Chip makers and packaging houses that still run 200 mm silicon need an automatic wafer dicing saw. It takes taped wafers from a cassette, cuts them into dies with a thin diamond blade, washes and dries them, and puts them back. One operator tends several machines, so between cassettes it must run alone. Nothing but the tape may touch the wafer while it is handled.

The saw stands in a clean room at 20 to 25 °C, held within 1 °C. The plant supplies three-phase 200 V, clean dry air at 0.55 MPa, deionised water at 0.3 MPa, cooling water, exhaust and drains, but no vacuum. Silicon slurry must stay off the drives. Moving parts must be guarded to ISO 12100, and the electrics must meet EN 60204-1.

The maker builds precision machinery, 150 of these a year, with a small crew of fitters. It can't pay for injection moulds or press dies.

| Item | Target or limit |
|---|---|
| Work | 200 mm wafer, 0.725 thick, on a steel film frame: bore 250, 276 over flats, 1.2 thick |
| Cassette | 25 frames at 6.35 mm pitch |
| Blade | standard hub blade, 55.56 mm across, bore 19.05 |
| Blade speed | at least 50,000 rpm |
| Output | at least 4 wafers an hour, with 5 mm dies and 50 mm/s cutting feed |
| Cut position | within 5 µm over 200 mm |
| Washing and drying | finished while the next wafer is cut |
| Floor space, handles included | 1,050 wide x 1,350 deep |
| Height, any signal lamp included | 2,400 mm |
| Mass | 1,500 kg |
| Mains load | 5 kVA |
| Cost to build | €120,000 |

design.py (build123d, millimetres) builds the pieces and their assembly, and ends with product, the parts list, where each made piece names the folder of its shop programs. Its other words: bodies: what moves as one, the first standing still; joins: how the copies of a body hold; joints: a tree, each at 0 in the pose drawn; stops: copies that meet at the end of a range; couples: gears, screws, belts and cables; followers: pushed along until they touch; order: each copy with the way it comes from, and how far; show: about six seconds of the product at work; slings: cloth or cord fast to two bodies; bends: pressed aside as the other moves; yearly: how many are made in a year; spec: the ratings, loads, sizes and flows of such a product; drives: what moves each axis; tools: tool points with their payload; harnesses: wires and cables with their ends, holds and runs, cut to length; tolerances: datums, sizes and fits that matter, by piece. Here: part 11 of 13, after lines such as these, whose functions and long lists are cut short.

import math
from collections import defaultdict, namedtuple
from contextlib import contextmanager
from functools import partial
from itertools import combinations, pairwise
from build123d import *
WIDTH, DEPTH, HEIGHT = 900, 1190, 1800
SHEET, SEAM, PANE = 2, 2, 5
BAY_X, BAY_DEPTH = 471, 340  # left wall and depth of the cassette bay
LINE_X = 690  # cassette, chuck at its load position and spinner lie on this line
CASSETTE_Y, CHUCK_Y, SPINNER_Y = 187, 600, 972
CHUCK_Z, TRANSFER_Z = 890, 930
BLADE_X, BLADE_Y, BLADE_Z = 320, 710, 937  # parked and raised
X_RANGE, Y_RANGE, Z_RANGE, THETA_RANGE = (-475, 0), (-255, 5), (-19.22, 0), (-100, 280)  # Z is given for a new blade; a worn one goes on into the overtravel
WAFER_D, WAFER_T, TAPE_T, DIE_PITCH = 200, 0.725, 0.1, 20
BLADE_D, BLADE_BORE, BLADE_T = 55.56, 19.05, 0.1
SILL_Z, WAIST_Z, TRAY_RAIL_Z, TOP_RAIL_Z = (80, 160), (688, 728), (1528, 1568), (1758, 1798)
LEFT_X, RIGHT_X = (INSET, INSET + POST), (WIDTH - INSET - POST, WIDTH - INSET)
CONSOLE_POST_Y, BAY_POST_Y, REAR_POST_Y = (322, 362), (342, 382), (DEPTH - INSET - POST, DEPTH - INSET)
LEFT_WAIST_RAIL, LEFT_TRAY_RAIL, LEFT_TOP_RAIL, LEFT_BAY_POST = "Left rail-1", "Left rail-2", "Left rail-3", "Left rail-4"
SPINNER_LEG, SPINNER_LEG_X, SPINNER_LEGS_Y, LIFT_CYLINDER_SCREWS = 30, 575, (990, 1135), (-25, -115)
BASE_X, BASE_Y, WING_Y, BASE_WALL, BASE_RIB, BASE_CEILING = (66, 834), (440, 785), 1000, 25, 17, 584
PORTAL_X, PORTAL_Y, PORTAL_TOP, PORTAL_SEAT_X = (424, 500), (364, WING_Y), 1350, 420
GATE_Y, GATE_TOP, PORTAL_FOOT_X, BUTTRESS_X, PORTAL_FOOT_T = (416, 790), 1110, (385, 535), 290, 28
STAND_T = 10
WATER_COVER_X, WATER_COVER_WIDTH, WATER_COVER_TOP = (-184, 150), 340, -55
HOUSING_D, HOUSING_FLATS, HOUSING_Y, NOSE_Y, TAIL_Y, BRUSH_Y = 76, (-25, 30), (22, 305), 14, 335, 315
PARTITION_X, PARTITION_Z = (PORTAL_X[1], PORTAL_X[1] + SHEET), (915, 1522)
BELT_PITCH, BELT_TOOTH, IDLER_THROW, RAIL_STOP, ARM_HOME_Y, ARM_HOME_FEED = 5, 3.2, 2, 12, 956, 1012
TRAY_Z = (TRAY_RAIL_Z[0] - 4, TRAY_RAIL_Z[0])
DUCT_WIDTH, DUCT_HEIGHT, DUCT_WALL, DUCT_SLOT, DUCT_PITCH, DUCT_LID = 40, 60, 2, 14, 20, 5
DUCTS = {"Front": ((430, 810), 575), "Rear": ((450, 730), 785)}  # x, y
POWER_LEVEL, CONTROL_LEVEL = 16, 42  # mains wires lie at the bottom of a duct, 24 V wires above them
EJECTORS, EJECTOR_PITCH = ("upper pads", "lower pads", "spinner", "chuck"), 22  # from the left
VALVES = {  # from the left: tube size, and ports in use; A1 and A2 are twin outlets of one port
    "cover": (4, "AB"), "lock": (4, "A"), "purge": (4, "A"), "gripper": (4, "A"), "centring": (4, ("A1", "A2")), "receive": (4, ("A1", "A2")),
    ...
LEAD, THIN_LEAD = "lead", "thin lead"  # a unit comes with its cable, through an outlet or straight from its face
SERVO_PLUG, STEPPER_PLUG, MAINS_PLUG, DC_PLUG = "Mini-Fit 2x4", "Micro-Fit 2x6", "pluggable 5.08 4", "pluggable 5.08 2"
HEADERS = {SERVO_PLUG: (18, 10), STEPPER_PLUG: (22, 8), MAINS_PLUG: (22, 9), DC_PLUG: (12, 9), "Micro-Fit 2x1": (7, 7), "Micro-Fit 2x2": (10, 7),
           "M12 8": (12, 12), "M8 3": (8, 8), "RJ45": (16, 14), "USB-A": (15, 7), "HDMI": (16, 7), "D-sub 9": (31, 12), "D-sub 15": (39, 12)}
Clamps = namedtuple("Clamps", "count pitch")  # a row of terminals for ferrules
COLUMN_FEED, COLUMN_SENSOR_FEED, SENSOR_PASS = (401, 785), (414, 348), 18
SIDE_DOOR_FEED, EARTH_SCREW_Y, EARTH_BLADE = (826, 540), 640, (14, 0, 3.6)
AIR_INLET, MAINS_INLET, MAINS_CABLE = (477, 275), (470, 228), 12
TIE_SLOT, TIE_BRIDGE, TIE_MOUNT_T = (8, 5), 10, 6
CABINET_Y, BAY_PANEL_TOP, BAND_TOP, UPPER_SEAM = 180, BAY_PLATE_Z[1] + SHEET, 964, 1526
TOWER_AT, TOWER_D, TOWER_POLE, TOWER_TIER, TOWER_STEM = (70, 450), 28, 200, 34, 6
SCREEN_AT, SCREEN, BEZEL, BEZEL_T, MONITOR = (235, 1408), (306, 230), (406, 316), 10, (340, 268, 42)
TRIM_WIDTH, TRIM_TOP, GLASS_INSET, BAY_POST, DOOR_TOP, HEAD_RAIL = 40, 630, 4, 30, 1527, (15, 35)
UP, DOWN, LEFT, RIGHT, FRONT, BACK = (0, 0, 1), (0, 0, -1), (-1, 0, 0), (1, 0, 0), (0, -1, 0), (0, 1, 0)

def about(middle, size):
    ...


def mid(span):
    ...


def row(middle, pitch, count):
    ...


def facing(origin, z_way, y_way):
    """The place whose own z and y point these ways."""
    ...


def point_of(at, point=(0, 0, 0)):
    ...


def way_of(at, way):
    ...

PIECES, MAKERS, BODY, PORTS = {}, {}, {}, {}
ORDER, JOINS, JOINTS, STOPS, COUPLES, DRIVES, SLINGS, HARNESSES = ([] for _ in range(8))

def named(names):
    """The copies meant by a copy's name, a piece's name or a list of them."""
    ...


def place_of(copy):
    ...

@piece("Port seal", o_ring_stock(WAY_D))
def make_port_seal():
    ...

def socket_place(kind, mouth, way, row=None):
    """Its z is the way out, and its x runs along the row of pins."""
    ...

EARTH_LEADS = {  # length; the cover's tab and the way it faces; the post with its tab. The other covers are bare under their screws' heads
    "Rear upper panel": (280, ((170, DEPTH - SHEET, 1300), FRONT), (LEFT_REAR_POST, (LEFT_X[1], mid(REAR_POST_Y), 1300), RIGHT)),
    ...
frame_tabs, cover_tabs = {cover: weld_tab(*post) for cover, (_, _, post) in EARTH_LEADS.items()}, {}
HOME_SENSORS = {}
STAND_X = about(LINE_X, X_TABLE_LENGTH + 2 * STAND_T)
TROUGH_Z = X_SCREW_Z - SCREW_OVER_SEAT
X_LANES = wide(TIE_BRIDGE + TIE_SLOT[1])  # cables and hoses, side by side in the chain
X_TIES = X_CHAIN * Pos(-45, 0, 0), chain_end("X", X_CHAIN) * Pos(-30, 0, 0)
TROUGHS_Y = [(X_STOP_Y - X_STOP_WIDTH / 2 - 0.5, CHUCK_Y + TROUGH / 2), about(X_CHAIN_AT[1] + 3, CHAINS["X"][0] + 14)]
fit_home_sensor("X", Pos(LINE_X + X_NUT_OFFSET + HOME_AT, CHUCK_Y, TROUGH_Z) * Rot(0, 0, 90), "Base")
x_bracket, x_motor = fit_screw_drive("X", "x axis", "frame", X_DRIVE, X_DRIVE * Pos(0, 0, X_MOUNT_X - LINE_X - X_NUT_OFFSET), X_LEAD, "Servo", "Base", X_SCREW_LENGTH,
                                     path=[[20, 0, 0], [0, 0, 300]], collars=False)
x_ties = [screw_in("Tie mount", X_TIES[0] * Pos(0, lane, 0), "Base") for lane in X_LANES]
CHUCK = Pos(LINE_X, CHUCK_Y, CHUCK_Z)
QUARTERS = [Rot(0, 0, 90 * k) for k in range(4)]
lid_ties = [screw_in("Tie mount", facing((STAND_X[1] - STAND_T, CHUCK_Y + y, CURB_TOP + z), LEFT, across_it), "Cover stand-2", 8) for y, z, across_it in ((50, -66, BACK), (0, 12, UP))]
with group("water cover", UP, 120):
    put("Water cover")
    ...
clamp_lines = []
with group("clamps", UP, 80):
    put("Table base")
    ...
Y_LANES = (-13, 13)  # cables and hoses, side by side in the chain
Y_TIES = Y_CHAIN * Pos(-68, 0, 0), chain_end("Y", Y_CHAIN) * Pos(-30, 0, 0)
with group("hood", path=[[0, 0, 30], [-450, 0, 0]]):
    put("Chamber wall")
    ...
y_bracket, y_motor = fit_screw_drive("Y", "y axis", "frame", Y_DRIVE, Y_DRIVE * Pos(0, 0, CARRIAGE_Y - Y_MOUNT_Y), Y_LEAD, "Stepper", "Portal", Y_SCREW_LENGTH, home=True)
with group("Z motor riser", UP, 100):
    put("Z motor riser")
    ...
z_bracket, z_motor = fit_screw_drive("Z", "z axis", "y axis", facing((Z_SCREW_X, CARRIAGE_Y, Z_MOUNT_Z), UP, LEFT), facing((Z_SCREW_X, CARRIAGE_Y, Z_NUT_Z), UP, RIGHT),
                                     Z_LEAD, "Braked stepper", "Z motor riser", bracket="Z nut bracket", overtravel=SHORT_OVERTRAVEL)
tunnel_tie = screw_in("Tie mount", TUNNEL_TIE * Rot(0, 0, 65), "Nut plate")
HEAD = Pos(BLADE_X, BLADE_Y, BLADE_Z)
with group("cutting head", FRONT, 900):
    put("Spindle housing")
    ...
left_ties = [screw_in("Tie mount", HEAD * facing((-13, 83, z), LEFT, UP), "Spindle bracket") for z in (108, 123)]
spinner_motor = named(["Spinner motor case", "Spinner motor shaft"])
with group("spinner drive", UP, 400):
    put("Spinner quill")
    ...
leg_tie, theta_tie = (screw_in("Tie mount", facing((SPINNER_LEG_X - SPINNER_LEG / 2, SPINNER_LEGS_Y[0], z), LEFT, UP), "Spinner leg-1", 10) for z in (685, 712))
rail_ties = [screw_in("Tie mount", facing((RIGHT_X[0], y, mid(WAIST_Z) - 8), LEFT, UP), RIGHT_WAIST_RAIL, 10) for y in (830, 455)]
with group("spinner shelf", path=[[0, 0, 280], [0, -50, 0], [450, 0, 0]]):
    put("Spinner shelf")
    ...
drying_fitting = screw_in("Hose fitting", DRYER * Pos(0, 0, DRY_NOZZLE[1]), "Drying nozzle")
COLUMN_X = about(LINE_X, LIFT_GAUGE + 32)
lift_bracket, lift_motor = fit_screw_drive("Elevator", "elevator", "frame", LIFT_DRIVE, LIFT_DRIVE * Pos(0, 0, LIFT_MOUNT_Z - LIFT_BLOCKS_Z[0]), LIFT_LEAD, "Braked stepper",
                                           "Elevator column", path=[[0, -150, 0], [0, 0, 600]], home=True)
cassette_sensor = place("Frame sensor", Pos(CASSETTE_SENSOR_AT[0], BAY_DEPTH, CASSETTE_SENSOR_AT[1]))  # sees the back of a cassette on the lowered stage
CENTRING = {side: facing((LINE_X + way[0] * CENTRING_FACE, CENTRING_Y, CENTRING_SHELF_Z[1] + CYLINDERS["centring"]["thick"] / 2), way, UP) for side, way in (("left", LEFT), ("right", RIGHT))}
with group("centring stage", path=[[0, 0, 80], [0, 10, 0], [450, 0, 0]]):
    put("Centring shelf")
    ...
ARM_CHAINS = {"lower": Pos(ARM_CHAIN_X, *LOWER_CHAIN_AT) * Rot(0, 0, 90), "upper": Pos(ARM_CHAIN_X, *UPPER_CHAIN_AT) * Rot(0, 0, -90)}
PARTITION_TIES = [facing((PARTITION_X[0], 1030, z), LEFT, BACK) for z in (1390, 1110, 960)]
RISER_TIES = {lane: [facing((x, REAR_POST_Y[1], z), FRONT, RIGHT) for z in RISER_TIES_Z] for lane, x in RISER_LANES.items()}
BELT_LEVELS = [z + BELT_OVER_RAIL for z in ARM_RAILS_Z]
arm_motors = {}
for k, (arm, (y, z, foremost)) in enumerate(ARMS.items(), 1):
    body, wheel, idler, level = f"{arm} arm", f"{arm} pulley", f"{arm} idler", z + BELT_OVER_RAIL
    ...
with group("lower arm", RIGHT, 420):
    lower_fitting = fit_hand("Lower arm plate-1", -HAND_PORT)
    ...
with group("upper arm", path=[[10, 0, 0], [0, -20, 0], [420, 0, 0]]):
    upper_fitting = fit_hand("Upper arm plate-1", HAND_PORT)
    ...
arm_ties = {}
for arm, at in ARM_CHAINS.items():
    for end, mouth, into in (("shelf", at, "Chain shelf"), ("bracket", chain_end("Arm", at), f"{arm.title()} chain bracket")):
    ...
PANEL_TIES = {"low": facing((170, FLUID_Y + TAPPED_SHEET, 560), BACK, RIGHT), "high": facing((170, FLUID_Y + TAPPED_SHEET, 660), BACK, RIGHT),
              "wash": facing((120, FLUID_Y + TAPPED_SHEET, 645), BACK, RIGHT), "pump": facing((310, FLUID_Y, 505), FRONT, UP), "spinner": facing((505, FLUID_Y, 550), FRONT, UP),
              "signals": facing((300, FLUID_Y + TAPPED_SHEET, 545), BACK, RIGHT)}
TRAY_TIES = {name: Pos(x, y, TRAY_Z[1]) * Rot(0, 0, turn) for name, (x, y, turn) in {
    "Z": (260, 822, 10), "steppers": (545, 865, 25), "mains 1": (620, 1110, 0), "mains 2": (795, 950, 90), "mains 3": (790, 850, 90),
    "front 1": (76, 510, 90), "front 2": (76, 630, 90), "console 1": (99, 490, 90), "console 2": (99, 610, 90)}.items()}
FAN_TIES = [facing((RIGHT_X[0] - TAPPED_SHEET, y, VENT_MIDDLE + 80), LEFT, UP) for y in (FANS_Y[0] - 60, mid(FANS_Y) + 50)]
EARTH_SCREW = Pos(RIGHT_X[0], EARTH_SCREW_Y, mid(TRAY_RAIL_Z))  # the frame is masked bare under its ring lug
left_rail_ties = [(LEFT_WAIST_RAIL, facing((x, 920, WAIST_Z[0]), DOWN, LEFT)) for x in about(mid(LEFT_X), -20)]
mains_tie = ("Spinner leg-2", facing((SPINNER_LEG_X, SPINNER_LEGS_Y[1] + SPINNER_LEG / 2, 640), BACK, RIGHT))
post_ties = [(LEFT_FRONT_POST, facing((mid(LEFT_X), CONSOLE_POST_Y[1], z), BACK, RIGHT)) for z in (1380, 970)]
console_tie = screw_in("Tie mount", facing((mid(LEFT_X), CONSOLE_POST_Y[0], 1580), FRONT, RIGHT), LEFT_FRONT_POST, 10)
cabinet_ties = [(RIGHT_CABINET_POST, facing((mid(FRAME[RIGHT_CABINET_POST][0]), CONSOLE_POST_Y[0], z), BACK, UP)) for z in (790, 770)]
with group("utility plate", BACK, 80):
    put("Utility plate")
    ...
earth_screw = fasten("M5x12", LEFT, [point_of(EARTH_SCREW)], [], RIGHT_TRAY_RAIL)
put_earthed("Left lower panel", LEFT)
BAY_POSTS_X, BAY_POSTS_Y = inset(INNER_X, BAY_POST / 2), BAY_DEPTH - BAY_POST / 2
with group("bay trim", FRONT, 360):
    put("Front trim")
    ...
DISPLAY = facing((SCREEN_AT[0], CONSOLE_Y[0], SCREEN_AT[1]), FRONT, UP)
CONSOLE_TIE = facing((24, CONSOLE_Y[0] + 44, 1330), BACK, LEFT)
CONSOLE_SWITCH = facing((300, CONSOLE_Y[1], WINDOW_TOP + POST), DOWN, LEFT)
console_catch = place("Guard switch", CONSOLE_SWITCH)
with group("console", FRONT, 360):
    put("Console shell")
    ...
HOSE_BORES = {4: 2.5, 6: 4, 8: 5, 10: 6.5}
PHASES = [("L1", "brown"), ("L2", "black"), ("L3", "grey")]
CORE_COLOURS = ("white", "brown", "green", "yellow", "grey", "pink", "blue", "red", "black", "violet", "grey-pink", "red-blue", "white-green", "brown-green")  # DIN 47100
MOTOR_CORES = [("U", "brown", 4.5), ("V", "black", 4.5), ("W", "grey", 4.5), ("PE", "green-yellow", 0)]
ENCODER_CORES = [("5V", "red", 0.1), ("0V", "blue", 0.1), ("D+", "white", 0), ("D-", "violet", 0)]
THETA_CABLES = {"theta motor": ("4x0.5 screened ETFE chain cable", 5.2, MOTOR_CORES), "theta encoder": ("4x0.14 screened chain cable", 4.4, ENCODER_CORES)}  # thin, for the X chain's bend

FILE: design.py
CABLES = {  # by the socket at its source: kind, diameter, and the name, colour and amps of each core
    SERVO_PLUG: ("8x0.75 screened chain cable", 8, MOTOR_CORES + ENCODER_CORES), **THETA_CABLES,
    STEPPER_PLUG: ("10x0.34 screened chain cable", 6, [("A+", "black", 3), ("A-", "green", 3), ("B+", "orange", 3), ("B-", "yellow", 3), ("5V", "red", 0.1), ("0V", "blue", 0.1),
                                                       ("EA", "white", 0), ("EB", "violet", 0), ("brake", "brown", 0.3), ("brake 0V", "grey", 0.3)]),
    PORTS["Mains terminals"]["inlet back"][0]: ("4x4 cable 600 V", MAINS_CABLE, [*((*phase, 11.5) for phase in PHASES), ("PE", "green-yellow", 0)]),
    "RJ45": ("Cat6 chain cable", 5, []), "USB-A": ("USB cable", 4, []), "HDMI": ("HDMI cable", 5, []), "D-sub 9": ("screened encoder chain cable", 4.5, []),
    THIN_LEAD: ("plastic fibre", 2.2, []),
    **{tube: (f"PU hose {tube}x{bore} green", tube, []) for tube, bore in HOSE_BORES.items()},
    "high pressure": ("PA12 hose 6x3 black, for 7 MPa", 6, []),
    DC_PLUG: ("2x1 flex cable", 5.5, [("24V", "brown", 0.06), ("GND", "white", 0.06)]),
}
GUARDS = ["stop", "console", "window", "door", "side doors", "panel"]  # in series, in both of the safety relay's channels


def sensor(*signals):
    return ["+24V", "GND", *signals]


def reeds(name):
    return ["+24V", f"I_{name}_OUT", f"I_{name}_BACK"]


def guard(name):
    return [f"GUARD_{channel}{GUARDS.index(name) + k}" for channel in "AB" for k in (0, 1)]


def signals(pattern, names):
    return [signal.format(name.upper().replace(" ", "_")) for name in names for signal in pattern.split()]


FIELD = {  # the IO board's sockets: the lines that leave each, with their nets in the order of the pins; I_ are inputs, O_ outputs
    "J1": {"board": ["VIN", "GND"]},
    "J2": {"side doors": guard("side doors"), "fan 1": sensor(), "fan 2": sensor()},
    "J3": {"relay": sensor(*(f"GUARD_{channel}{k}" for channel in "AB" for k in (0, len(GUARDS))), "I_SAFE"), "detector": sensor("I_BLADE")},
    "J4": {"link": ["RS485_A", "RS485_B", "GND"]},
    "J5": {"console": guard("console"), "window": [*guard("window"), "+24V", "O_WINDOW"], "door": guard("door"), "keys": ["+24V", "I_SERVICE", "I_LOCK"], "frame 1": sensor("I_FRAME_1"), "frame 2": sensor("I_FRAME_2")},
    "J6": {"screen": sensor(), "stop": guard("stop")},
    "J7": {"tower": ["+24V", "O_RED", "O_AMBER", "O_GREEN"]},
    "J8": {"Z home": sensor("I_Z_HOME"), "lights": ["+24V", "O_COAXIAL", "O_RING"], "cover": reeds("COVER"), "brush 1": ["TOUCH_FEED"], "brush 2": ["I_TOUCH"], "pin": ["+24V", "I_PIN_BACK"]},
    "J9": {"valves": ["+24V", *signals("O_{}", VALVES)], "pressure": sensor("I_AIR"), "coolant": sensor("I_COOLANT"), "leak": sensor("I_LEAK")},
    "J10": {"ejectors": sensor(*signals("O_SUCK_{} O_BLOW_{} I_HELD_{}", EJECTORS)), "water 1": sensor("O_WASH", "O_SHOWER", "I_FLOW_1"), "water 2": sensor("O_SPRAY", "O_COOLER", "I_FLOW_2")},
    "J11": {**{f"{axis} home": sensor(f"I_{axis.upper()}_HOME") for axis in HOME_SENSORS if axis != "Z"}, "height": sensor("I_HEIGHT"), "cassette": sensor("I_CASSETTE")},
    "J12": {"panel": guard("panel"), "upper reeds": reeds("UPPER"), "spinner reeds": reeds("SPINNER"), "left reeds": reeds("LEFT"), "right reeds": reeds("RIGHT")},
}
FIELD_AMPS = {"screen": 0.85, "fan 1": 0.17, "fan 2": 0.17, "relay": 0.4, "window": 0.15, "tower": 0.13, "lights": 0.2, "valves": 0.17, "ejectors": 0.25, "water 1": 0.15, "water 2": 0.15}
SENSOR_AMPS = 0.015
FIELD_PINS = {ref: [net for nets in lines.values() for net in nets] for ref, lines in FIELD.items()}
WIRED = earth_screw[0]  # the tray is fitted out, and the panels are still off


def port(copy, name="tube", early=False):
    """A socket's tube size, plug or terminals, and the end that goes into it; early: on the bench, while it can be reached."""
    copy = named(copy)[0]
    kind, *where = PORTS[copy.rpartition("-")[0]][name]
    at = place_of(copy) * socket_place(kind, *where)
    if isinstance(kind, Clamps):
        how = {"by": "ferrule", "pins": {str(pin): point_of(at, (x, 0, 0)) for pin, x in enumerate(row(0, kind.pitch, kind.count), 1)}}
    elif kind in HEADERS:
        how = {"by": kind, "row": way_of(at, RIGHT), "keyed": "labelled with its unit and socket", **({"amps": 16} if kind == MAINS_PLUG else {})}
    else:
        how = {"by": "fitting" if kind in HOSE_BORES else LEAD}
    return kind, {"on": copy, "at": point_of(at), "out": way_of(at, UP), **how, **({"after": copy} if early else {})}


def lead_of(copy):
    return port(copy, "lead")


def made_off(socket, by, pitch, along):
    """An end whose cores are made off one by one, after the cable is threaded."""
    return socket[0], {**socket[1], "by": by, "pitch": pitch, "row": list(along)}


def spade(tab):
    return None, {"on": tab, "by": "spade 6.3", "at": point_of(place_of(tab), EARTH_BLADE), "out": list(DOWN), "row": way_of(place_of(tab), BACK)}


def board_socket(ref):
    """The housing is loaded after its cables are threaded."""
    return {"board": "IO board-1", "ref": ref, "fitted_in_place": True, "keyed": "labelled with its socket"}


def field_cable(line):
    """The socket and the cable of one of the board's lines."""
    ref = next(ref for ref in FIELD if line in FIELD[ref])
    nets, names, amps = FIELD[ref][line], list(FIELD[ref]), FIELD_AMPS.get(line, SENSOR_AMPS)
    before = sum(len(FIELD[ref][name]) for name in names[:names.index(line)])
    cores = [[net, str(before + k), str(k), colour, amps if net in ("+24V", "GND") else SENSOR_AMPS] for k, (net, colour) in enumerate(zip(nets, CORE_COLOURS), 1)]
    return ref, {"kind": f"{len(nets)}x{0.34 if amps > 0.5 else 0.25} {'screened' if line == 'link' else 'flex'} cable", "d": round(1.4 + 1.25 * math.sqrt(len(nets)), 1), "cores": cores}


def pigtail(line, copy, on, seat, *way, holds={}, **more):
    """A unit's own lead, threaded and then ended in an inline pair; gives the loom's half, which lies on z = 0 of the seat and comes out along its y."""
    cable, name, out = field_cable(line)[1], f"{line.capitalize()} lead", way_of(seat, BACK)
    half = {"on": named(on)[0], "by": f"JST SM {len(cable['cores'])}", "at": point_of(seat, (0, 0, 3.6)), "row": way_of(seat, RIGHT), "keyed": "labelled with its line", **more}
    ends = {"unit": lead_of(copy)[1], "plug": {**half, "out": [-v for v in out], "fitted_in_place": True}}
    cores = [[net, pin, pin, *rest] for net, _, pin, *rest in cable["cores"]]
    HARNESSES.append({"name": name, "after": named(copy)[0], "ends": ends, "holds": holds, "runs": [["unit", *way, "plug"]], "cables": [{**cable, "cores": cores, "from": "unit", "to": "plug"}]})
    return None, {**half, "out": list(out), "mates": f"{name}.plug"}


def tied(copy, at, bundle):
    """A bundle of this size that lies on z = 0 of the place, along its x."""
    return {"tie": named(copy)[0], "at": point_of(at, (0, 0, bundle / 2)), "along": way_of(at, RIGHT)}


def on_mount(copy, bundle, early=False, aside=0):
    """aside: off the middle, where two thin lines share a mount."""
    return {**tied(copy, place_of(copy) * Pos(0, aside, TIE_MOUNT_T), bundle), **({"after": copy} if early else {})}


def round_member(tie, bundle, early=False):
    """A tie round the bundle and a member of the frame."""
    return {**tied(*tie, bundle), **({"after": "Arm cover-1"} if early else {})}


def on_pad(tie, bundle, early=False):
    """A self-adhesive tie pad on a member of the frame."""
    hold = round_member(tie, bundle, early)
    return {"by": "glue", "on": hold.pop("tie"), **hold}


def in_grommet(copy):
    return {"by": copy, "at": point_of(place_of(copy), (0, 0, -4)), "along": list(DOWN)}


def breakout(at, along):
    return {"at": list(at), "along": list(along)}


def in_chain(*via):
    return {"via": list(via), "chain": True}


def bundled(*via):
    return {"via": list(via), "cover": "ties"}


def loom(name, lines, holds, runs, after="@utility plate", field={}):
    """lines: the two ports of each hose or cable, which the runs call '<line> in' and '<line> out'; field: the far port of each line from the IO board."""
    ends, cables = {}, []
    for line, ((kinds, source), (_, user)) in lines.items():
        ends.update({f"{line} in": source, f"{line} out": user})
        first_pin = 1
        for kind in kinds if isinstance(kinds, list) else [kinds]:  # several cables may share a plug
            make, d, cores = CABLES[kind]
            pins = [[f"{line} {core}", str(pin), str(pin), colour, amps] for pin, (core, colour, amps) in enumerate(cores, first_pin)]
            cables.append({"kind": make, "d": d, **({"cores": pins} if pins else {}), "from": f"{line} in", "to": f"{line} out"})
            first_pin += len(cores)
    for line, (_, user) in field.items():
        ref, cable = field_cable(line)
        ends.update({ref: board_socket(ref), f"{line} out": user})
        cables.append({**cable, "from": ref, "to": f"{line} out"})
    HARNESSES.append({"name": name, "after": after, "ends": ends, "holds": holds, "runs": runs, "cables": cables})


def wires(nets, source, user, mm2, amps):
    """Single wires between two rows of terminals; an end's name may go on with ':' and its first pin."""
    (a, _, first_a), (b, _, first_b) = source.partition(":"), user.partition(":")
    colours = {"PE": "green-yellow", "GND": "white", **dict(PHASES)}
    return [[net, f"{a}.{int(first_a or 1) + k}", f"{b}.{int(first_b or 1) + k}", f"{mm2} mm2 {colours.get(net.split('_')[-1], 'blue')} 600 V", amps * (net != "PE")]
            for k, net in enumerate(nets.split())]


def link(name, source, user, length, nets, mm2, amps):
    """Wires from one unit straight to its neighbour."""
    HARNESSES.append({"name": name, "after": WIRED, "ends": {"in": source[1], "out": user[1]}, "runs": [["in", length, "out"]], "wires": wires(nets, "in", "out", mm2, amps)})


def ducted(name, side, level, branches, groups, field={}, holds={}, runs=()):
    """Wires that lie in a duct. branches: for each end or hold, its port if single wires end there, the x at which it leaves the duct, its length, and its way if not straight out of a slot."""
    y, z, stations = DUCTS[side][1], TRAY_Z[1] + level, sorted({x for _, x, *_ in branches.values()})
    exits = {f"x{x}": breakout((x, y, z), RIGHT) for x in stations}
    trunk = [{"via": [f"x{a}", b - a, f"x{b}"], "in": f"{side} duct-1"} for a, b in pairwise(stations)]
    twigs = [{"via": [f"x{x}", length, *(way or [[x, y - socket[1]["out"][1] * (DUCT_WIDTH / 2 + 4), z]]), end], "dressed": bool(socket)}
             for end, (socket, x, length, *way) in branches.items()]
    loom(name, {}, {**exits, **holds}, [*trunk, *twigs, *runs], WIRED, field)
    HARNESSES[-1]["ends"].update({end: board_socket(end) if end in FIELD else socket[1] for end, (socket, *_) in branches.items() if socket or end in FIELD})
    HARNESSES[-1]["wires"] = [wire for sizes in groups for wire in wires(*sizes)]


def hose(name, source, user, *way, **holds):
    loom(name, {"hose": (source, user)}, holds, [["hose in", *way, "hose out"]])


def motor_line(drive, motor, early=False):
    return port(drive, "motor"), port(motor, "cable", early)


def under_water_cover(x, y):
    return {"by": "glue", "on": "Water cover-1", "at": point_of(CHUCK, (x, y, WATER_COVER_TOP - SHEET - 2)), "along": list(LEFT), "after": "Water cover-1"}


hose("Air supply", port("Lock-out valve"), port("Filter regulator", "in"), 175)
hose("Valve air", port("Filter regulator", "valves"), port("Valve manifold", "in"), 83)
hose("Ejector air", port("Valve manifold", "ejectors"), port("Ejector manifold", "air"), 40)
hose("Vacuum drain", port("Ejector manifold", "exhaust"), port(inlet["vacuum drain"]), 375, [300, 1135, 450])  # the water that the tables draw in
hose("Water supply", port(inlet["water"]), port("Water flow controller-2", "in"), 190, [215, 1130, 215])
hose("Coolant outlet", port("Coolant flow switch", "out"), port(inlet["coolant out"]), 130, [280, 1125, 282])
loom("Cutting head hoses",
     {"shower": (port("Water flow controller-1", "B"), port(shower_fitting)),
      "spray": (port("Water flow controller-2", "A"), port(spray_fitting)),
      "cooler": (port("Water flow controller-2", "B"), port(cooler_fitting)),
      "bearings": (port("Filter regulator", "spindle"), port(bearing_fitting, early=True)),
      "feed": (port(inlet["coolant in"]), port(feed_fitting, early=True)),
      "return": (port(return_fitting, early=True), port("Coolant flow switch", "in")),
      "open": (port("Valve manifold", "cover A"), port("Cover cylinder case", "out")),
      "shut": (port("Valve manifold", "cover B"), port("Cover cylinder case", "back")),
      "lock": (port("Valve manifold", "lock A"), port("Shaft lock cylinder", "air", early=True)),
      "purge": (port("Valve manifold", "purge A"), port("Microscope", "purge", early=True))},
     {"low": tied("Fluid panel", PANEL_TIES["low"], 18), "high": tied("Fluid panel", PANEL_TIES["high"], 18), "valves": breakout((225, 1050, 800), (0.3, -0.2, 1)),
      "tunnel": on_mount(tunnel_tie, 20), "roof": tied("Chamber roof", Y_TIES[0] * Pos(0, Y_LANES[1], 0), 20), "carriage": tied("Y chain bracket", Y_TIES[1] * Pos(0, Y_LANES[1], 0), 24),
      "shield": in_grommet("Shield grommet-1"), "left": on_mount(left_ties[0], 12), "right": on_mount(right_tie, 11, early=True)},
     [["shower in", 165, "low"], ["spray in", 160, "low"], ["cooler in", 160, "low"], ["bearings in", 215, [215, 1084, 490], "low"],
      ["feed in", 390, [300, 1145, 390], [200, 1100, 480], "low"], ["return out", 195, "low"],
      ["open in", 235, [320, 1025, 660], "valves"], ["shut in", 265, [305, 1020, 640], "valves"], ["lock in", 248, [340, 1020, 665], "valves"], ["purge in", 265, [345, 1018, 672], "valves"],
      bundled("low", 105, "high", 160, "valves", 145, "tunnel", 315, [230, 930, 1065], "roof"), in_chain("roof", 524, "carriage"),
      bundled("carriage", 265, [240, 940, 1243], [305, 940, 1195], "shield"),
      ["shield", 330, [310, 980, 1035], [295, 1085, 1010], [290, 1105, 965], "return in"],
      ["shield", 340, [355, 980, 1035], [375, 1085, 1005], [360, 1108, 955], "feed out"],
      ["shield", 310, [342, 980, 1045], [348, 1080, 1025], [348, 1102, 982], "bearings out"], ["shield", 155, [325, 940, 1020], "lock out"],
      ["shield", 275, [362, 905, 1030], [384, 862, 960], [386, 820, 925], "purge out"],
      ["shield", 190, [305, 900, 1045], "left"], ["shield", 180, [352, 895, 1035], "right"],
      ["left", 170, [258, 722, 1058], "cooler out"], ["left", 130, [300, 745, 1050], [328, 730, 1035], "open out"], ["left", 115, [298, 748, 1042], [318, 731, 1027], "shut out"],
      ["right", 160, [351, 738, 1040], [362, 712, 1028], "shower out"], ["right", 185, [351, 728, 1048], [372, 708, 1036], "spray out"]])
loom("Chuck hoses",
     {"vacuum": (port("Ejector manifold", "chuck"), port("Rotary union housing", "vacuum", early=True)),
      "clamps": (port("Valve manifold", "clamps A"), port("Rotary union housing", "air", early=True)),
      "lid": (port("Valve manifold", "lid A"), port(lid_vane, "base", early=True)),
      "curtain": (port("Valve manifold", "curtain A"), port(curtain_fitting))},
     {"leg": on_mount(leg_tie, 12), "portal": {"by": "glue", "on": "Portal-1", "at": [PORTAL_X[1] + 3, GATE_Y[1] + 12, 820], "along": list(UP), "after": "Portal-1"},
      "base": on_mount(x_ties[1], 10), "table": tied("X chain bracket", X_TIES[1] * Pos(0, X_LANES[1], 0), 10),
      "riser": on_mount(lid_ties[0], 4, early=True), "stand": on_mount(lid_ties[1], 4, True, -2.2), "right": under_water_cover(20, -140), "left": under_water_cover(-60, -158)},
     [["vacuum in", 355, [300, 1032, 615], [430, 1025, 660], [520, 1035, 688], "leg"], ["clamps in", 150, [480, 1030, 655], [530, 1022, 682], "leg"],
      ["lid in", 170, [465, 1028, 660], [525, 1025, 686], "leg"], bundled("leg", 350, [552, 840, 630], [530, 760, 616], "base"), in_chain("base", 488, "table"),
      ["curtain in", 185, [452, 1026, 660], [522, 1028, 687], "leg"], ["leg", 290, [545, 900, 690], [511, 815, 740], "portal", 185, [505, 790, 880], [470, 782, 912], "curtain out"],
      ["table", 175, [690, 732, 700], [695, 695, 689], "vacuum out"], ["table", 165, [681, 732, 700], [684, 695, 689], "clamps out"],
      ["table", 205, [722, 728, 703], [765, 668, 702], "riser", 102, "stand", 180, [768, 510, 828], "right", 85, "left", 135, [585, 442, 812], [555, 448, 808], "lid out"]])
for k, (quarter, (fitting, vane)) in enumerate(zip(QUARTERS, clamp_lines), 1):
    hose(f"Clamp air {k}", port(fitting), port(vane, "side"), 66, point_of(CHUCK * quarter, (143, 50, -31)))
hose("Spinner down air", port("Valve manifold", "spinner lift A"), port("Spinner cylinder case", "down"), 130, [520, 1027, 615])
hose("Spinner up air", port("Valve manifold", "spinner lift B"), port("Spinner cylinder case", "up"), 180, [505, 1028, 575], [545, 1026, 505])
hose("Spinner vacuum", port("Ejector manifold", "spinner"), port(spinner_fitting), 320, [275, 1028, 590], [400, 1050, 552], "panel", 325, [620, 1075, 560], [688, 1085, 645],
     panel=tied("Fluid panel", PANEL_TIES["spinner"], 6))
hose("Pump water", port("Water flow controller-1", "A"), port("Wash pump", "in"), 42)
hose("Pump air", port("Valve manifold", "pump A"), port("Wash pump", "air"), 265, [460, 1022, 590], [400, 1040, 520], "panel", 235, [170, 1030, 520], panel=tied("Fluid panel", PANEL_TIES["pump"], 6))
hose("Wash water", ("high pressure", port("Wash pump", "out")[1]), port(wash_fitting), 59, "panel", 520, [180, 1095, 735], [400, 1105, 735], [500, 1118, 712], panel=tied("Fluid panel", PANEL_TIES["wash"], 6))
hose("Drying air", port("Valve manifold", "drying A"), port(drying_fitting), 300, [482, 1036, 660], [465, 1055, 740], [460, 1100, 805])
FIBRES = ("light", "return")
BRUSH_TAGS = [(LEAD, {"on": copy, "by": LEAD, "at": point_of(place_of(copy), (HOUSING_D / 2 + 2, -4, 0)), "out": list(FRONT)}) for copy in named("Shaft brush")]
loom("Cutting head cables",
     {"spindle": (port("Spindle inverter", "motor"), made_off(port("Spindle motor stator", "lead", early=True), "solder", 1, RIGHT)), "Z": motor_line("Stepper driver-1", z_motor[0]),
      "camera": (port("Computer", "camera"), port("Microscope", "camera", early=True)), "scale": (port("Computer", "scale"), lead_of("Y scale head")),
      **{fibre: (port("Fibre amplifier", fibre), lead_of(guide)) for fibre, guide in zip(FIBRES, named("Detector light guide"))}},
     {"tray": tied("Electrical tray", TRAY_TIES["Z"], 9), "amplifier": breakout((432, 785, 1538), BACK), "opening": breakout((150, 785, 1490), DOWN),
      "roof": tied("Chamber roof", Y_TIES[0] * Pos(0, Y_LANES[0], 0), 18), "carriage": tied("Y chain bracket", Y_TIES[1] * Pos(0, Y_LANES[0], 0), 18),
      "gland": {"by": "Spindle gland-1", "at": point_of(place_of("Spindle gland-1"), (0, 0, 15)), "along": list(FRONT), "after": "Spindle gland-1"},
      "shield": in_grommet("Shield grommet-2"), "left": on_mount(left_ties[1], 6, early=True), "riser": on_mount(z_home_tie, 4, early=True)},
     [["spindle in", 165, [142, 800, 1570], "opening"], ["camera in", 200, [135, 750, 1580], "opening"], ["scale in", 190, [170, 755, 1580], "opening"], ["J8", 185, [195, 785, 1590], "opening"],
      ["Z in", 330, [470, 905, 1600], [380, 855, 1590], "tray", 150, [180, 797, 1535], "opening"],
      *([f"{fibre} in", length, "amplifier"] for fibre, length in zip(FIBRES, (75, 72))), ["amplifier", 235, [420, 838, 1540], [360, 850, 1535], "tray"],
      bundled("opening", 555, [120, 880, 1330], [135, 930, 1170], [175, 865, 1105], "roof"), in_chain("roof", 524, "carriage"),
      ["carriage", 355, [205, 960, 1330], [258, 930, 1440], "Z out"], ["carriage", 350, [230, 960, 1300], [315, 915, 1400], [338, 876, 1385], "riser", 80, [336, 870, 1318], "Z home out"],
      ["carriage", 440, [240, 975, 1300], [385, 955, 1360], "scale out"], {"via": ["carriage", 315, [210, 965, 1240], [300, 980, 1200], "shield"], "cover": "conduit 17"},
      ["shield", 300, [326, 1010, 1045], [320, 1085, 1040], [320, 1112, 995], "gland", 45, "spindle out"],
      ["shield", 235, [365, 975, 985], "brush 1 out"], ["shield", 225, [300, 965, 1020], [276, 980, 965], "brush 2 out"],
      ["shield", 224, [345, 935, 1047], [384, 860, 1037], "camera out"], ["shield", 245, [350, 940, 1050], [388, 860, 1055], "lights out"],
      ["shield", 215, [298, 900, 1048], "left"], ["shield", 115, [322, 930, 1060], "cover out"], ["shield", 160, [322, 925, 1045], "pin out"],
      ["left", 175, [272, 750, 1062], [252, 710, 1035], "light out"], ["left", 160, [272, 762, 1060], [252, 725, 1035], "return out"]], WIRED,
     {"Z home": lead_of(HOME_SENSORS["Z"]), "lights": port("Microscope", "lights"), "brush 1": BRUSH_TAGS[0], "brush 2": BRUSH_TAGS[1], "pin": lead_of("Shaft lock cylinder"),
      "cover": pigtail("cover", "Cover cylinder case", "Spindle bracket", HEAD * Pos(-8, 158, 130), 200, [312, 744, 1068], [312, 775, 1076], after="Cover cylinder case-1")})

STEPPERS = {"Y": (y_motor[0], 145), "upper arm": (arm_motors["upper"][0], 125), "lower arm": (arm_motors["lower"][0], 140), "lift": ("Lower lift case", 175),
            "wash": ("Wash motor case", 210), "elevator": (lift_motor[0], 255)}  # the motor, and the cable's length on the tray
loom("Rear loom",
     {"X": motor_line("Servo amplifier-1", x_motor[0]), "theta": ((list(THETA_CABLES), port("Servo amplifier-2", "motor")[1]), port("Theta motor case", "cable")),
      "spinner": motor_line("Servo amplifier-3", spinner_motor[0]),
      **{axis: motor_line(f"Stepper driver-{k}", motor) for k, (axis, (motor, _)) in enumerate(STEPPERS.items(), 2)},
      "raise": (port("Valve manifold", "upper lift A"), port("Upper lift case", "up", early=True)),
      "lower": (port("Valve manifold", "upper lift B"), port("Upper lift case", "down", early=True)),
      "upper pads": (port("Ejector manifold", "upper pads"), port(upper_fitting)),
      "lower pads": (port("Ejector manifold", "lower pads"), port(lower_fitting)),
      "gripper": (port("Valve manifold", "gripper A"), port("Jaw cylinder case", "air", early=True)),
      "left rail": (port("Valve manifold", "centring A1"), port("Centring cylinder case-1", "air", early=True)),
      "right rail": (port("Valve manifold", "centring A2"), port("Centring cylinder case-2", "air", early=True)),
      **{f"{side} receive": (port("Valve manifold", f"receive A{k}"), port(f"Centring cylinder case-{k}", "receive", early=True)) for k, side in enumerate(CENTRING, 1)},
      "dump": (port("Stepper driver-7", "supply out"), lead_of("Valve manifold"))},
     {"tray": tied("Electrical tray", TRAY_TIES["steppers"], 18), "opening": breakout((466, 850, 1510), (0, 0.4, -1)),
      **{f"wall {k}": tied("Partition", at, 30) for k, at in enumerate(PARTITION_TIES, 1)},
      "foot": breakout((480, 1025, 780), DOWN), "valves": breakout((450, 1025, 710), (0.6, 0, 1)), "leg": on_mount(theta_tie, 24),
      "base": on_mount(x_ties[0], 10), "table": {**tied("X chain bracket", X_TIES[1] * Pos(0, X_LANES[0], 0), 10), "after": "Theta motor case-1"},
      "trough": {"by": "glue", "on": "Base-1", "at": [BASE_X[1] - 18, TROUGHS_Y[0][1] - 8, TROUGH_Z + 2], "along": list(LEFT), "after": HOME_SENSORS["X"]},
      **{name: on_mount(tie, 10, early=True) for name, tie in {**arm_ties, "rear rail": rail_ties[0], "front rail": rail_ties[1]}.items()},
      "left": round_member(left_rail_ties[0], 10, early=True)},
     [["X in", 270, [330, 850, 1570], [440, 840, 1555], "opening"], ["theta in", 200, [380, 855, 1575], [450, 838, 1555], "opening"], ["spinner in", 149, [435, 846, 1570], "opening"],
      *([f"{axis} in", length, "tray"] for axis, (_, length) in STEPPERS.items()),
      bundled("tray", 104, [490, 844, 1538], "opening", 245, [475, 930, 1465], [485, 1010, 1440], "wall 1", 282, "wall 2", 152, "wall 3", 185, "foot", 136, [508, 1034, 716], "leg"),
      ["wall 1", 155, [435, 1033, 1320], "Y out"], ["wall 1", 125, [455, 1010, 1326], "upper arm out"], ["wall 2", 220, [462, 1058, 1050], "lower arm out"],
      bundled("wall 1", 295, [478, 990, 1435], [490, 920, 1400], [505, 870, 1380], "upper shelf"), in_chain("upper shelf", 462, point_of(ARM_CHAINS["upper"], (88, 0, 59)), "upper bracket"),
      ["upper bracket", 350, [550, 1045, 1420], [579, 1060, 1270], "raise out"], ["upper bracket", 290, [550, 1030, 1420], [579, 1045, 1300], "lower out"],
      ["upper bracket", 630, [560, 1090, 1440], [590, 1120, 1300], [595, 1060, 1110], "upper pads out"],
      *([f"{line} in", length, "valves"] for line, length in {"raise": 110, "lower": 135, "gripper": 135, "left rail": 125, "right rail": 145, "left receive": 120, "right receive": 140}.items()),
      ["dump in", 270, "tray"], ["foot", 110, "dump out"],
      ["upper pads in", 290, [240, 1020, 645], "valves"], ["lower pads in", 265, [260, 1025, 650], "valves"], bundled("valves", 80, "foot"),
      ["foot", 560, [420, 1020, 700], [200, 1020, 675], [65, 995, 676], "left", 365, [45, 810, 590], [48, 730, 580], "X out"], ["foot", 180, [530, 1025, 690], "wash out"],
      ["leg", 500, [575, 890, 660], [720, 875, 570], [810, 915, 550], "spinner out"],
      ["leg", 355, [560, 850, 640], [535, 770, 616], "base"], in_chain("base", 488, "table"), ["table", 110, [688, 735, 712], "theta out"],
      bundled("leg", 430, [525, 860, 706], [506, 804, 760], [512, 800, 890], "lower shelf"), in_chain("lower shelf", 462, point_of(ARM_CHAINS["lower"], (88, 0, 59)), "lower bracket"),
      ["lower bracket", 290, [545, 612, 1035], [560, 645, 1065], [530, 650, 1069], "lift out"], ["lower bracket", 250, [545, 600, 1026], [570, 515, 1016], "lower pads out"],
      ["lower bracket", 380, [540, 600, 1030], [555, 480, 1022], [610, 425, 995], "gripper out"],
      bundled("leg", 395, [600, 900, 710], [780, 895, 704], "rear rail", 378, "front rail"),
      ["front rail", 620, [825, 400, 640], [805, 376, 260], "elevator out"],
      *(["front rail", length, [825, 403, 745], [COLUMN_X[1], *COLUMN_FEED], [x, *COLUMN_FEED], f"{side} {line} out"]
        for side, length, x in (("right", 265, 740), ("left", 320, 700)) for line in ("rail", "receive")),
      bundled("J11", 235, [400, 810, 1610], [455, 835, 1570], "opening"), bundled("J12", 185, [425, 805, 1595], [460, 830, 1560], "opening"),
      ["wall 1", 140, [478, 1022, 1335], [PARTITION_X[0], ARM_HOME_FEED, BELT_LEVELS[1]], "Upper home out"], ["wall 2", 185, [478, 1022, 1180], [PARTITION_X[0], ARM_HOME_FEED, BELT_LEVELS[0]], "Lower home out"],
      ["wall 2", 325, [440, 1010, 1180], [432, 880, 1189], "Y home out"], ["upper bracket", 285, [526, 1012, 1455], [548, 1035, 1410], [565, 1042, 1300], "upper reeds out"],
      ["leg", 165, [560, 940, 680], [565, 950, 620], "spinner reeds out"],
      ["table", 185, [730, 738, 703], [768, 700, 704], "height out"], ["rear rail", 265, [832, 870, 675], [885, 915, 668], [892, 924, 730], "panel out"], ["front rail", 150, [826, 400, 662], "cassette out"],
      ["rear rail", 255, [832, 785, 685], [850, 730, 630], [852, 662, 610], "trough", 61, "X home out"],
      ["front rail", 475, [822, 408, 640], [810, 414, 390], [760, *COLUMN_SENSOR_FEED], "Elevator home out"],
      ["front rail", 120, [815, 402, 670], "left reeds out"], ["front rail", 100, [812, 414, 675], "right reeds out"]], WIRED,
     {**{f"{axis} home": lead_of(copy) for axis, copy in HOME_SENSORS.items() if axis != "Z"},
      "cassette": lead_of(cassette_sensor), "upper reeds": lead_of("Upper lift case"), "spinner reeds": lead_of("Spinner cylinder case"),
      "panel": pigtail("panel", "Panel switch", "Right lower panel", facing((WIDTH - SHEET, 924, 800), LEFT, DOWN), 50),
      "height": pigtail("height", "Height sensor", "Cover stand-2", facing((STAND_X[1] - STAND_T, CHUCK_Y + 85, 750), LEFT, DOWN),
                        140, [545, 458, 812], [585, 448, 815], "cover 2", 85, "cover 1", 170, [762, 514, 828], "stand", 120,
                        holds={"stand": on_mount(lid_ties[1], 4, True, 2.2), "cover 1": under_water_cover(20, -135), "cover 2": under_water_cover(-60, -153)}),
      **{f"{side} reeds": pigtail(f"{side} reeds", f"Centring cylinder case-{k}", "Elevator column", facing((COLUMN_X[1], y, 710), RIGHT, DOWN), length, [x, *COLUMN_FEED], [785, *COLUMN_FEED])
         for k, (side, x, y, length) in enumerate((("left", 700, 395, 265), ("right", 742, 408, 200)), 1)}})

loom("Fluid panel cables", {},
     {"opening": breakout((378, 822, 1505), (0, 0.5, -1)), **{f"wall {k}": tied("Partition", at, 15) for k, at in enumerate(RISER_TIES["signals"], 1)},
      "foot": breakout((350, 1130, 800), (-0.5, -0.4, -1)), "panel": tied("Fluid panel", PANEL_TIES["signals"], 10), "leg": {"by": "glue", "on": "Spinner leg-2", "at": [SPINNER_LEG_X, SPINNER_LEGS_Y[1] - SPINNER_LEG / 2 - 2, 230], "along": list(DOWN)}},
     [["J9", 230, [325, 800, 1610], [374, 812, 1560], "opening"], ["J10", 175, [345, 795, 1595], [374, 812, 1555], "opening"],
      bundled("opening", 405, [390, 960, 1485], [402, 1110, 1470], "wall 3", 235, "wall 2", 235, "wall 1", 170, "foot"),
      ["foot", 680, [480, 1135, 700], [545, 1125, 560], [575, 1110, 380], "leg", 175, "leak out"],
      ["foot", 125, "valves out"], ["foot", 185, [260, 1090, 765], "ejectors out"], bundled("foot", 285, [302, 1100, 640], "panel"),
      ["panel", 130, [310, 1110, 490], "pressure out"], ["panel", 180, [312, 1085, 420], "coolant out"],
      ["panel", 285, [240, 1120, 480], [140, 1126, 460], "water 1 out"], ["panel", 215, [250, 1118, 475], "water 2 out"]], WIRED,
     {"valves": port("Valve manifold", "coils"), "ejectors": port("Ejector manifold", "coils"), "pressure": lead_of("Filter regulator"), "coolant": lead_of("Coolant flow switch"),
      "water 1": lead_of("Water flow controller-1"), "water 2": lead_of("Water flow controller-2"), "leak": lead_of("Leak sensor")})

GLAND = place_of("Mains gland-1")
loom("Mains cables",
     {"inlet": (port("Mains terminals", "inlet back"), (None, {"by": "open", "at": [MAINS_INLET[0], DEPTH, MAINS_INLET[1]], "out": list(FRONT)})),
      **{side: (port("Mains terminals", f"{side} back"), made_off(port("Transformer", side), "ferrule", 4.5, BACK)) for side in ("primary", "secondary")}},
     {**{name: tied("Electrical tray", at, 25) for name, at in TRAY_TIES.items() if "mains" in name}, **{f"wall {k}": tied("Partition", at, 25) for k, at in enumerate(RISER_TIES["mains"], 1)},
      "leg": round_member(mains_tie, 25), "gland": {"by": "Mains gland-1", "at": point_of(GLAND, (0, 0, 15)), "along": list(FRONT)}},
     [*([f"{line} in", 145, "mains 3"] for line in ("inlet", "primary", "secondary")),
      bundled("mains 3", 101, "mains 2", 320, [795, 1030, 1552], [765, 1100, 1545], "mains 1", 340, [520, 1112, 1572], [466, 1110, 1520], "wall 3", 235, "wall 2", 235, "wall 1", 340, [520, 1164, 800], "leg"),
      ["leg", 485, [550, 1160, 420], [520, 1110, 285], "gland", 35, "inlet out"], ["leg", 400, [548, 1125, 450], "primary out"], ["leg", 415, [545, 1060, 450], "secondary out"]], WIRED)

ducted("Front mains wires", "Front", POWER_LEVEL,
       {"inlet": (port("Mains terminals", "inlet front"), 800, 73), "breaker": (port("Main breaker", "line"), 800, 59),
        "frame": ((None, {"on": earth_screw[0], "by": "ring M5", "at": point_of(EARTH_SCREW), "out": list(FRONT), "row": list(LEFT)}), 800, 76, [826, 580, 1546]),
        "primary": (port("Mains terminals", "primary front"), 800, 75), "secondary": (port("Mains terminals", "secondary front"), 760, 72),
        "earth": (port("Mains terminals", "earth front"), 740, 72), "filter": (port("Mains filter", "load"), 700, 58), "fuse": (port("Supply breaker", "load"), 700, 62),
        "drives": (port("Drive breaker", "line"), 660, 62), "supply": (port("Power supply", "mains"), 560, 52),
        "bar": (port("Circuit protector", "in"), 520, 73), "24 V": (port("Power supply", "out"), 520, 106, [470, 574, 1546], [460, 551, 1554])},
       [("inlet_L1 inlet_L2 inlet_L3", "inlet", "breaker", 4, 11.5), ("PE", "inlet:4", "frame", 4, 0), ("primary_L1 primary_L2 primary_L3 PE", "filter", "primary", 4, 11.5),
        ("secondary_L1 secondary_L2 secondary_L3", "secondary", "drives", 4, 11.5), ("supply_L1 supply_L2", "fuse", "supply", 1.5, 3.3), ("PE", "secondary:4", "supply:3", 1.5, 0),
        ("24V GND", "24 V", "bar", 6, 16), ("PE", "earth", "bar:3", 4, 0)])

for cover, (length, *_) in EARTH_LEADS.items():
    link(f"{cover} earth", spade(frame_tabs[cover]), spade(cover_tabs[cover]), length, "PE", 4, 0)
link("Filter link", port("Main breaker", "load"), port("Mains filter", "line"), 125, "L1 L2 L3", 4, 11.5)
ducted("Rear mains wires", "Rear", POWER_LEVEL,
       {"earth": (port("Mains terminals", "earth back"), 700, 105, [738, 783, 1544], [742, 760, 1546]), "fuse": (port("Supply breaker", "line"), 700, 63), "breaker": (port("Drive breaker", "load"), 660, 62),
        "first": (port("Contactor-1", "mains"), 620, 64), "second": (port("Contactor-2", "mains"), 560, 64),
        "drives": (port("Servo amplifier-3", "supply in"), 560, 294, [445, 785, 1544], [425, 810, 1590], [419, 860, 1650])},
       [("fused_L1 fused_L2 fused_L3", "breaker", "first", 2.5, 8.5), ("fused_L1 fused_L2", "breaker", "fuse", 2.5, 3.3),
        ("L1 L2 L3", "second", "drives", 2.5, 8.5), ("PE", "earth", "drives:4", 2.5, 0)])
link("Contactor link", port("Contactor-1", "link"), port("Contactor-2", "link"), 68, "24V L1 L2 L3", 2.5, 8.5)
ducted("Front control wires", "Front", CONTROL_LEVEL,
       {"computer": (port("Computer", "supply"), 440, 56, [420, 575, 1570]), **{ref: (None, 440, length, [415, 582, 1575], [x, 640, 1605]) for ref, x, length in (("J1", 400, 170), ("J2", 390, 175), ("J3", 380, 185))},
        "detector out": (None, 440, 75, [440, 600, 1567]), "relay": (port("Safety relay", "guards"), 460, 52), "fuses": (port("Circuit protector", "control"), 500, 58),
        "side doors out": (None, 800, 260, [818, 572, 1570], [*SIDE_DOOR_FEED, 1550], [*SIDE_DOOR_FEED, 1518], [845, 610, 1508]), "fans 1": (None, 800, 260, [822, 580, 1575], [828, 610, 1650])},
       [("computer_24V GND", "fuses", "computer", 0.75, 2.5), ("VIN GND", "fuses:3", "J1", 0.75, 3.2), (" ".join(FIELD["J3"]["relay"]), "J3", "relay", 0.34, FIELD_AMPS["relay"])],
       {"detector": lead_of("Fibre amplifier"), "side doors": port("Guard switch", "contacts"), "fan 1": lead_of("Fan-1"), "fan 2": lead_of("Fan-2")},
       {f"fans {k}": tied("Fan plate", at, 5) for k, at in enumerate(FAN_TIES, 1)}, [["fans 1", 51, "fan 1 out"], ["fans 1", 235, "fans 2", 57, "fan 2 out"]])
ducted("Rear control wires", "Rear", CONTROL_LEVEL,
       {"relay": (port("Safety relay", "coils"), 500, 81, [468, 783, 1570], [460, 761, 1572]), "fuses": (port("Circuit protector", "drives"), 500, 57), "steppers": (port("Stepper driver-1", "supply in"), 500, 189, [500, 830, 1585]),
        "second pole": (port("Contactor-2", "steppers"), 540, 64), "second": (port("Contactor-2", "coil"), 560, 62),
        "first pole": (port("Contactor-1", "steppers"), 580, 66), "first": (port("Contactor-1", "coil"), 580, 75, [597, 780, 1570], [600, 761, 1574])},
       [("fused_24V", "fuses", "first pole", 1.5, 8.5), ("24V", "second pole", "steppers", 1.5, 8.5), ("GND", "fuses:2", "steppers:2", 1.5, 8.5),
        ("coil_1", "relay", "first", 0.75, 0.15), ("coil_2", "relay:2", "second", 0.75, 0.15), ("GND", "fuses:3", "first:2", 0.75, 0.15), ("GND", "fuses:4", "second:2", 0.75, 0.15),
        ("mirror_1", "relay:3", "first:3", 0.75, 0.02), ("mirror_2", "first:4", "second:3", 0.75, 0.02), ("mirror_3", "second:4", "relay:4", 0.75, 0.02)])

MAINS_DRIVES, STEPPER_DRIVERS = named(["Spindle inverter", "Servo amplifier"]), named("Stepper driver")
for k, (user, source) in enumerate(pairwise(MAINS_DRIVES), 1):
    link(f"Drive supply {k}", port(source, "supply out"), port(user, "supply in"), 110, "L1 L2 L3 PE", 2.5, 7.5)
for k, (source, user) in enumerate(pairwise(STEPPER_DRIVERS), 1):
    link(f"Stepper supply {k}", port(source, "supply out"), port(user, "supply in"), 43, "24V GND", 1.5, 7.5)
loom("Field bus", {"bus": (port("Computer", "bus"), port("Spindle inverter", "bus in"))}, {}, [["bus in", 385, [135, 790, 1700], [152, 900, 1778], "bus out"]], WIRED)
for k, ((source, user), length) in enumerate(zip(pairwise(MAINS_DRIVES + STEPPER_DRIVERS), [170, *[120] * 2, 135, *[110] * 6]), 1):
    loom(f"Field bus {k}", {"bus": (port(source, "bus out"), port(user, "bus in"))}, {}, [["bus in", length, "bus out"]], WIRED)
loom("Board link", {}, {}, [["J4", 195, [310, 690, 1610], [255, 720, 1605], "link out"]], WIRED, {"link": port("Computer", "board")})
loom("Tower cable", {}, {"rail": {"by": "glue", "on": LEFT_TOP_RAIL, "at": [LEFT_X[1] + 2, 540, mid(TOP_RAIL_Z) - 8], "along": list(FRONT)}},
     [["J7", 405, [200, 690, 1690], [80, 620, 1770], "rail", 280, [TOWER_AT[0], TOWER_AT[1] + 8, 1780], "tower out"]], WIRED, {"tower": lead_of("Tower pole")})

loom("Front loom", {},
     {**{name: tied("Electrical tray", at, 14) for name, at in TRAY_TIES.items() if "front" in name}, **{f"post {k}": on_pad(tie, 11, early=True) for k, tie in enumerate(post_ties, 1)},
      "switch": {"by": "glue", "on": console_catch, "at": point_of(CONSOLE_SWITCH, (-36, 20, -9)), "along": list(RIGHT), "after": console_catch},
      "cabinet": on_pad(cabinet_ties[0], 11), "corner": breakout((445, 350, 785), RIGHT), "bay": {**on_mount(bay_tie, 8), "after": "@bay trim"},
      **{f"beam {k}": {"by": "glue", "on": "Sensor beam-1", "at": [LINE_X - x, BAY_POST_Y[0] + 13, 895], "along": list(RIGHT), "after": "Sensor beam-1"} for k, x in enumerate((160, 85), 1)}},
     [bundled("J5", 290, [255, 680, 1585], [150, 700, 1545], "front 2"),
      bundled("front 2", 125, "front 1", 285, [80, 425, 1545], [78, 398, 1510], "post 1", 425, "post 2", 440, [50, 385, 830], [150, 350, 790], "cabinet", 145, "corner"),
      ["cabinet", 175, [400, 315, 745], "keys out"], ["corner", 90, [485, 350, 800], "bay"], ["bay", 51, "window out"],
      ["corner", 135, [490, 346, 750], "door out"], ["post 1", 435, [60, 375, 1200], [180, 368, 1152], "switch", 185, [340, 378, 1151], [395, 375, 1151], "console out"],
      ["bay", 85, [500, 352, 885], "beam 1", 75, "beam 2"], ["beam 2", 85, [628, 362, 900], [650, 374, 909], "frame 1 out"], ["beam 2", 135, [675, 362, 897], [704, 374, 908], "frame 2 out"]], WIRED,
     {"window": pigtail("window", "Window lock", "Left glazing post", facing((BAY_POSTS_X[0] - 5, BAY_DEPTH, 900), BACK, DOWN), 58, after="@bay trim"),
      "door": pigtail("door", "Door switch", "Left glazing post", facing((BAY_POSTS_X[0], BAY_DEPTH, 670), BACK, UP), 312, [500, 70, 606], "trim", 71,
                      holds={"trim": {"by": "glue", "on": "Left trim-1", "at": [BAY_X + TRIM_WIDTH - SHEET - 2, BAY_DEPTH - 12, mid((BAY_PANEL_TOP, TRIM_TOP))], "along": list(BACK)}}),
      "console": port(console_catch, "contacts"), "keys": lead_of("Key switch box"), "frame 1": lead_of(frame_sensors[0]), "frame 2": lead_of(frame_sensors[1])})
hose("Air gun air", port("Valve manifold", "air gun A"), port("Air gun coupler"), 490, [390, 1025, 648], [200, 1020, 662], [65, 995, 665], "rail", 855, [40, 600, 680], [50, 400, 675], [160, 350, 750], "post",
     205, [375, 340, 730], [355, 305, 675], rail=round_member(left_rail_ties[1], 6), post=on_pad(cabinet_ties[1], 6))

loom("Console cables",
     {"video": (port("Computer", "video"), port("Touch screen", "video")), "touch": (port("Computer", "touch"), port("Touch screen", "touch")),
      "data": (port("Computer", "data"), lead_of("Data port"))},
     {**{name: {**tied("Electrical tray", at, 6), "after": "Electrical tray-1"} for name, at in TRAY_TIES.items() if "console" in name}, "post": on_mount(console_tie, 11), "lug": tied(tie_bar, CONSOLE_TIE, 11),
      **{f"monitor {k}": {"by": "tape", "on": "Touch screen-1", "at": point_of(DISPLAY, (x, z, -SHEET - MONITOR[2] - 2)), "along": [0.6, 0, 0.8]} for k, (x, z) in enumerate(((-35, 15), (40, 115)), 1)}},
     [["J6", 230, [230, 672, 1575], [150, 680, 1540], "console 2", 125, "console 1", 290, [95, 380, 1600], [68, 312, 1630], "post"],
      *([f"{line} in", length, [x, 345, 1625], [68, 310, 1645], "post"] for line, x, length in (("video", 180, 265), ("touch", 155, 245), ("data", 140, 230))),
      {"via": ["post", 295, [24, 296, 1450], "lug"], "cover": "spiral"},
      ["lug", 150, [35, 284, 1285], [75, 280, 1258], "stop out"], ["lug", 195, [60, 295, 1255], [115, 282, 1235], "screen out"], ["lug", 250, [55, 300, 1245], [130, 290, 1205], "touch out"],
      ["lug", 295, [55, 302, 1240], [145, 295, 1190], "video out"], ["lug", 275, [50, 300, 1285], [110, 298, 1330], "monitor 1", 127, "monitor 2", 185, [350, 312, 1610], "data out"]], WIRED,
     {"screen": port("Touch screen", "supply"), "stop": port("Emergency stop body", "contacts")})


# ======== The whole machine
BODIES = {"frame": []}

for copy, body in BODY.items():
    BODIES.setdefault(body, []).append(copy)

CUT_START, CUT_END, CUT_DEPTH = BLADE_X - LINE_X + WAFER_D / 2 + 10, X_RANGE[0], CHUCK_Z + 0.5 + BLADE_D / 2 - BLADE_Z
FIRST_LANE, SECOND_LANE = about(CHUCK_Y - BLADE_Y, DIE_PITCH)
CLAMPS = [f"clamp {k + 1}" for k in range(len(QUARTERS))]
RAILS = ("left rail", "right rail")
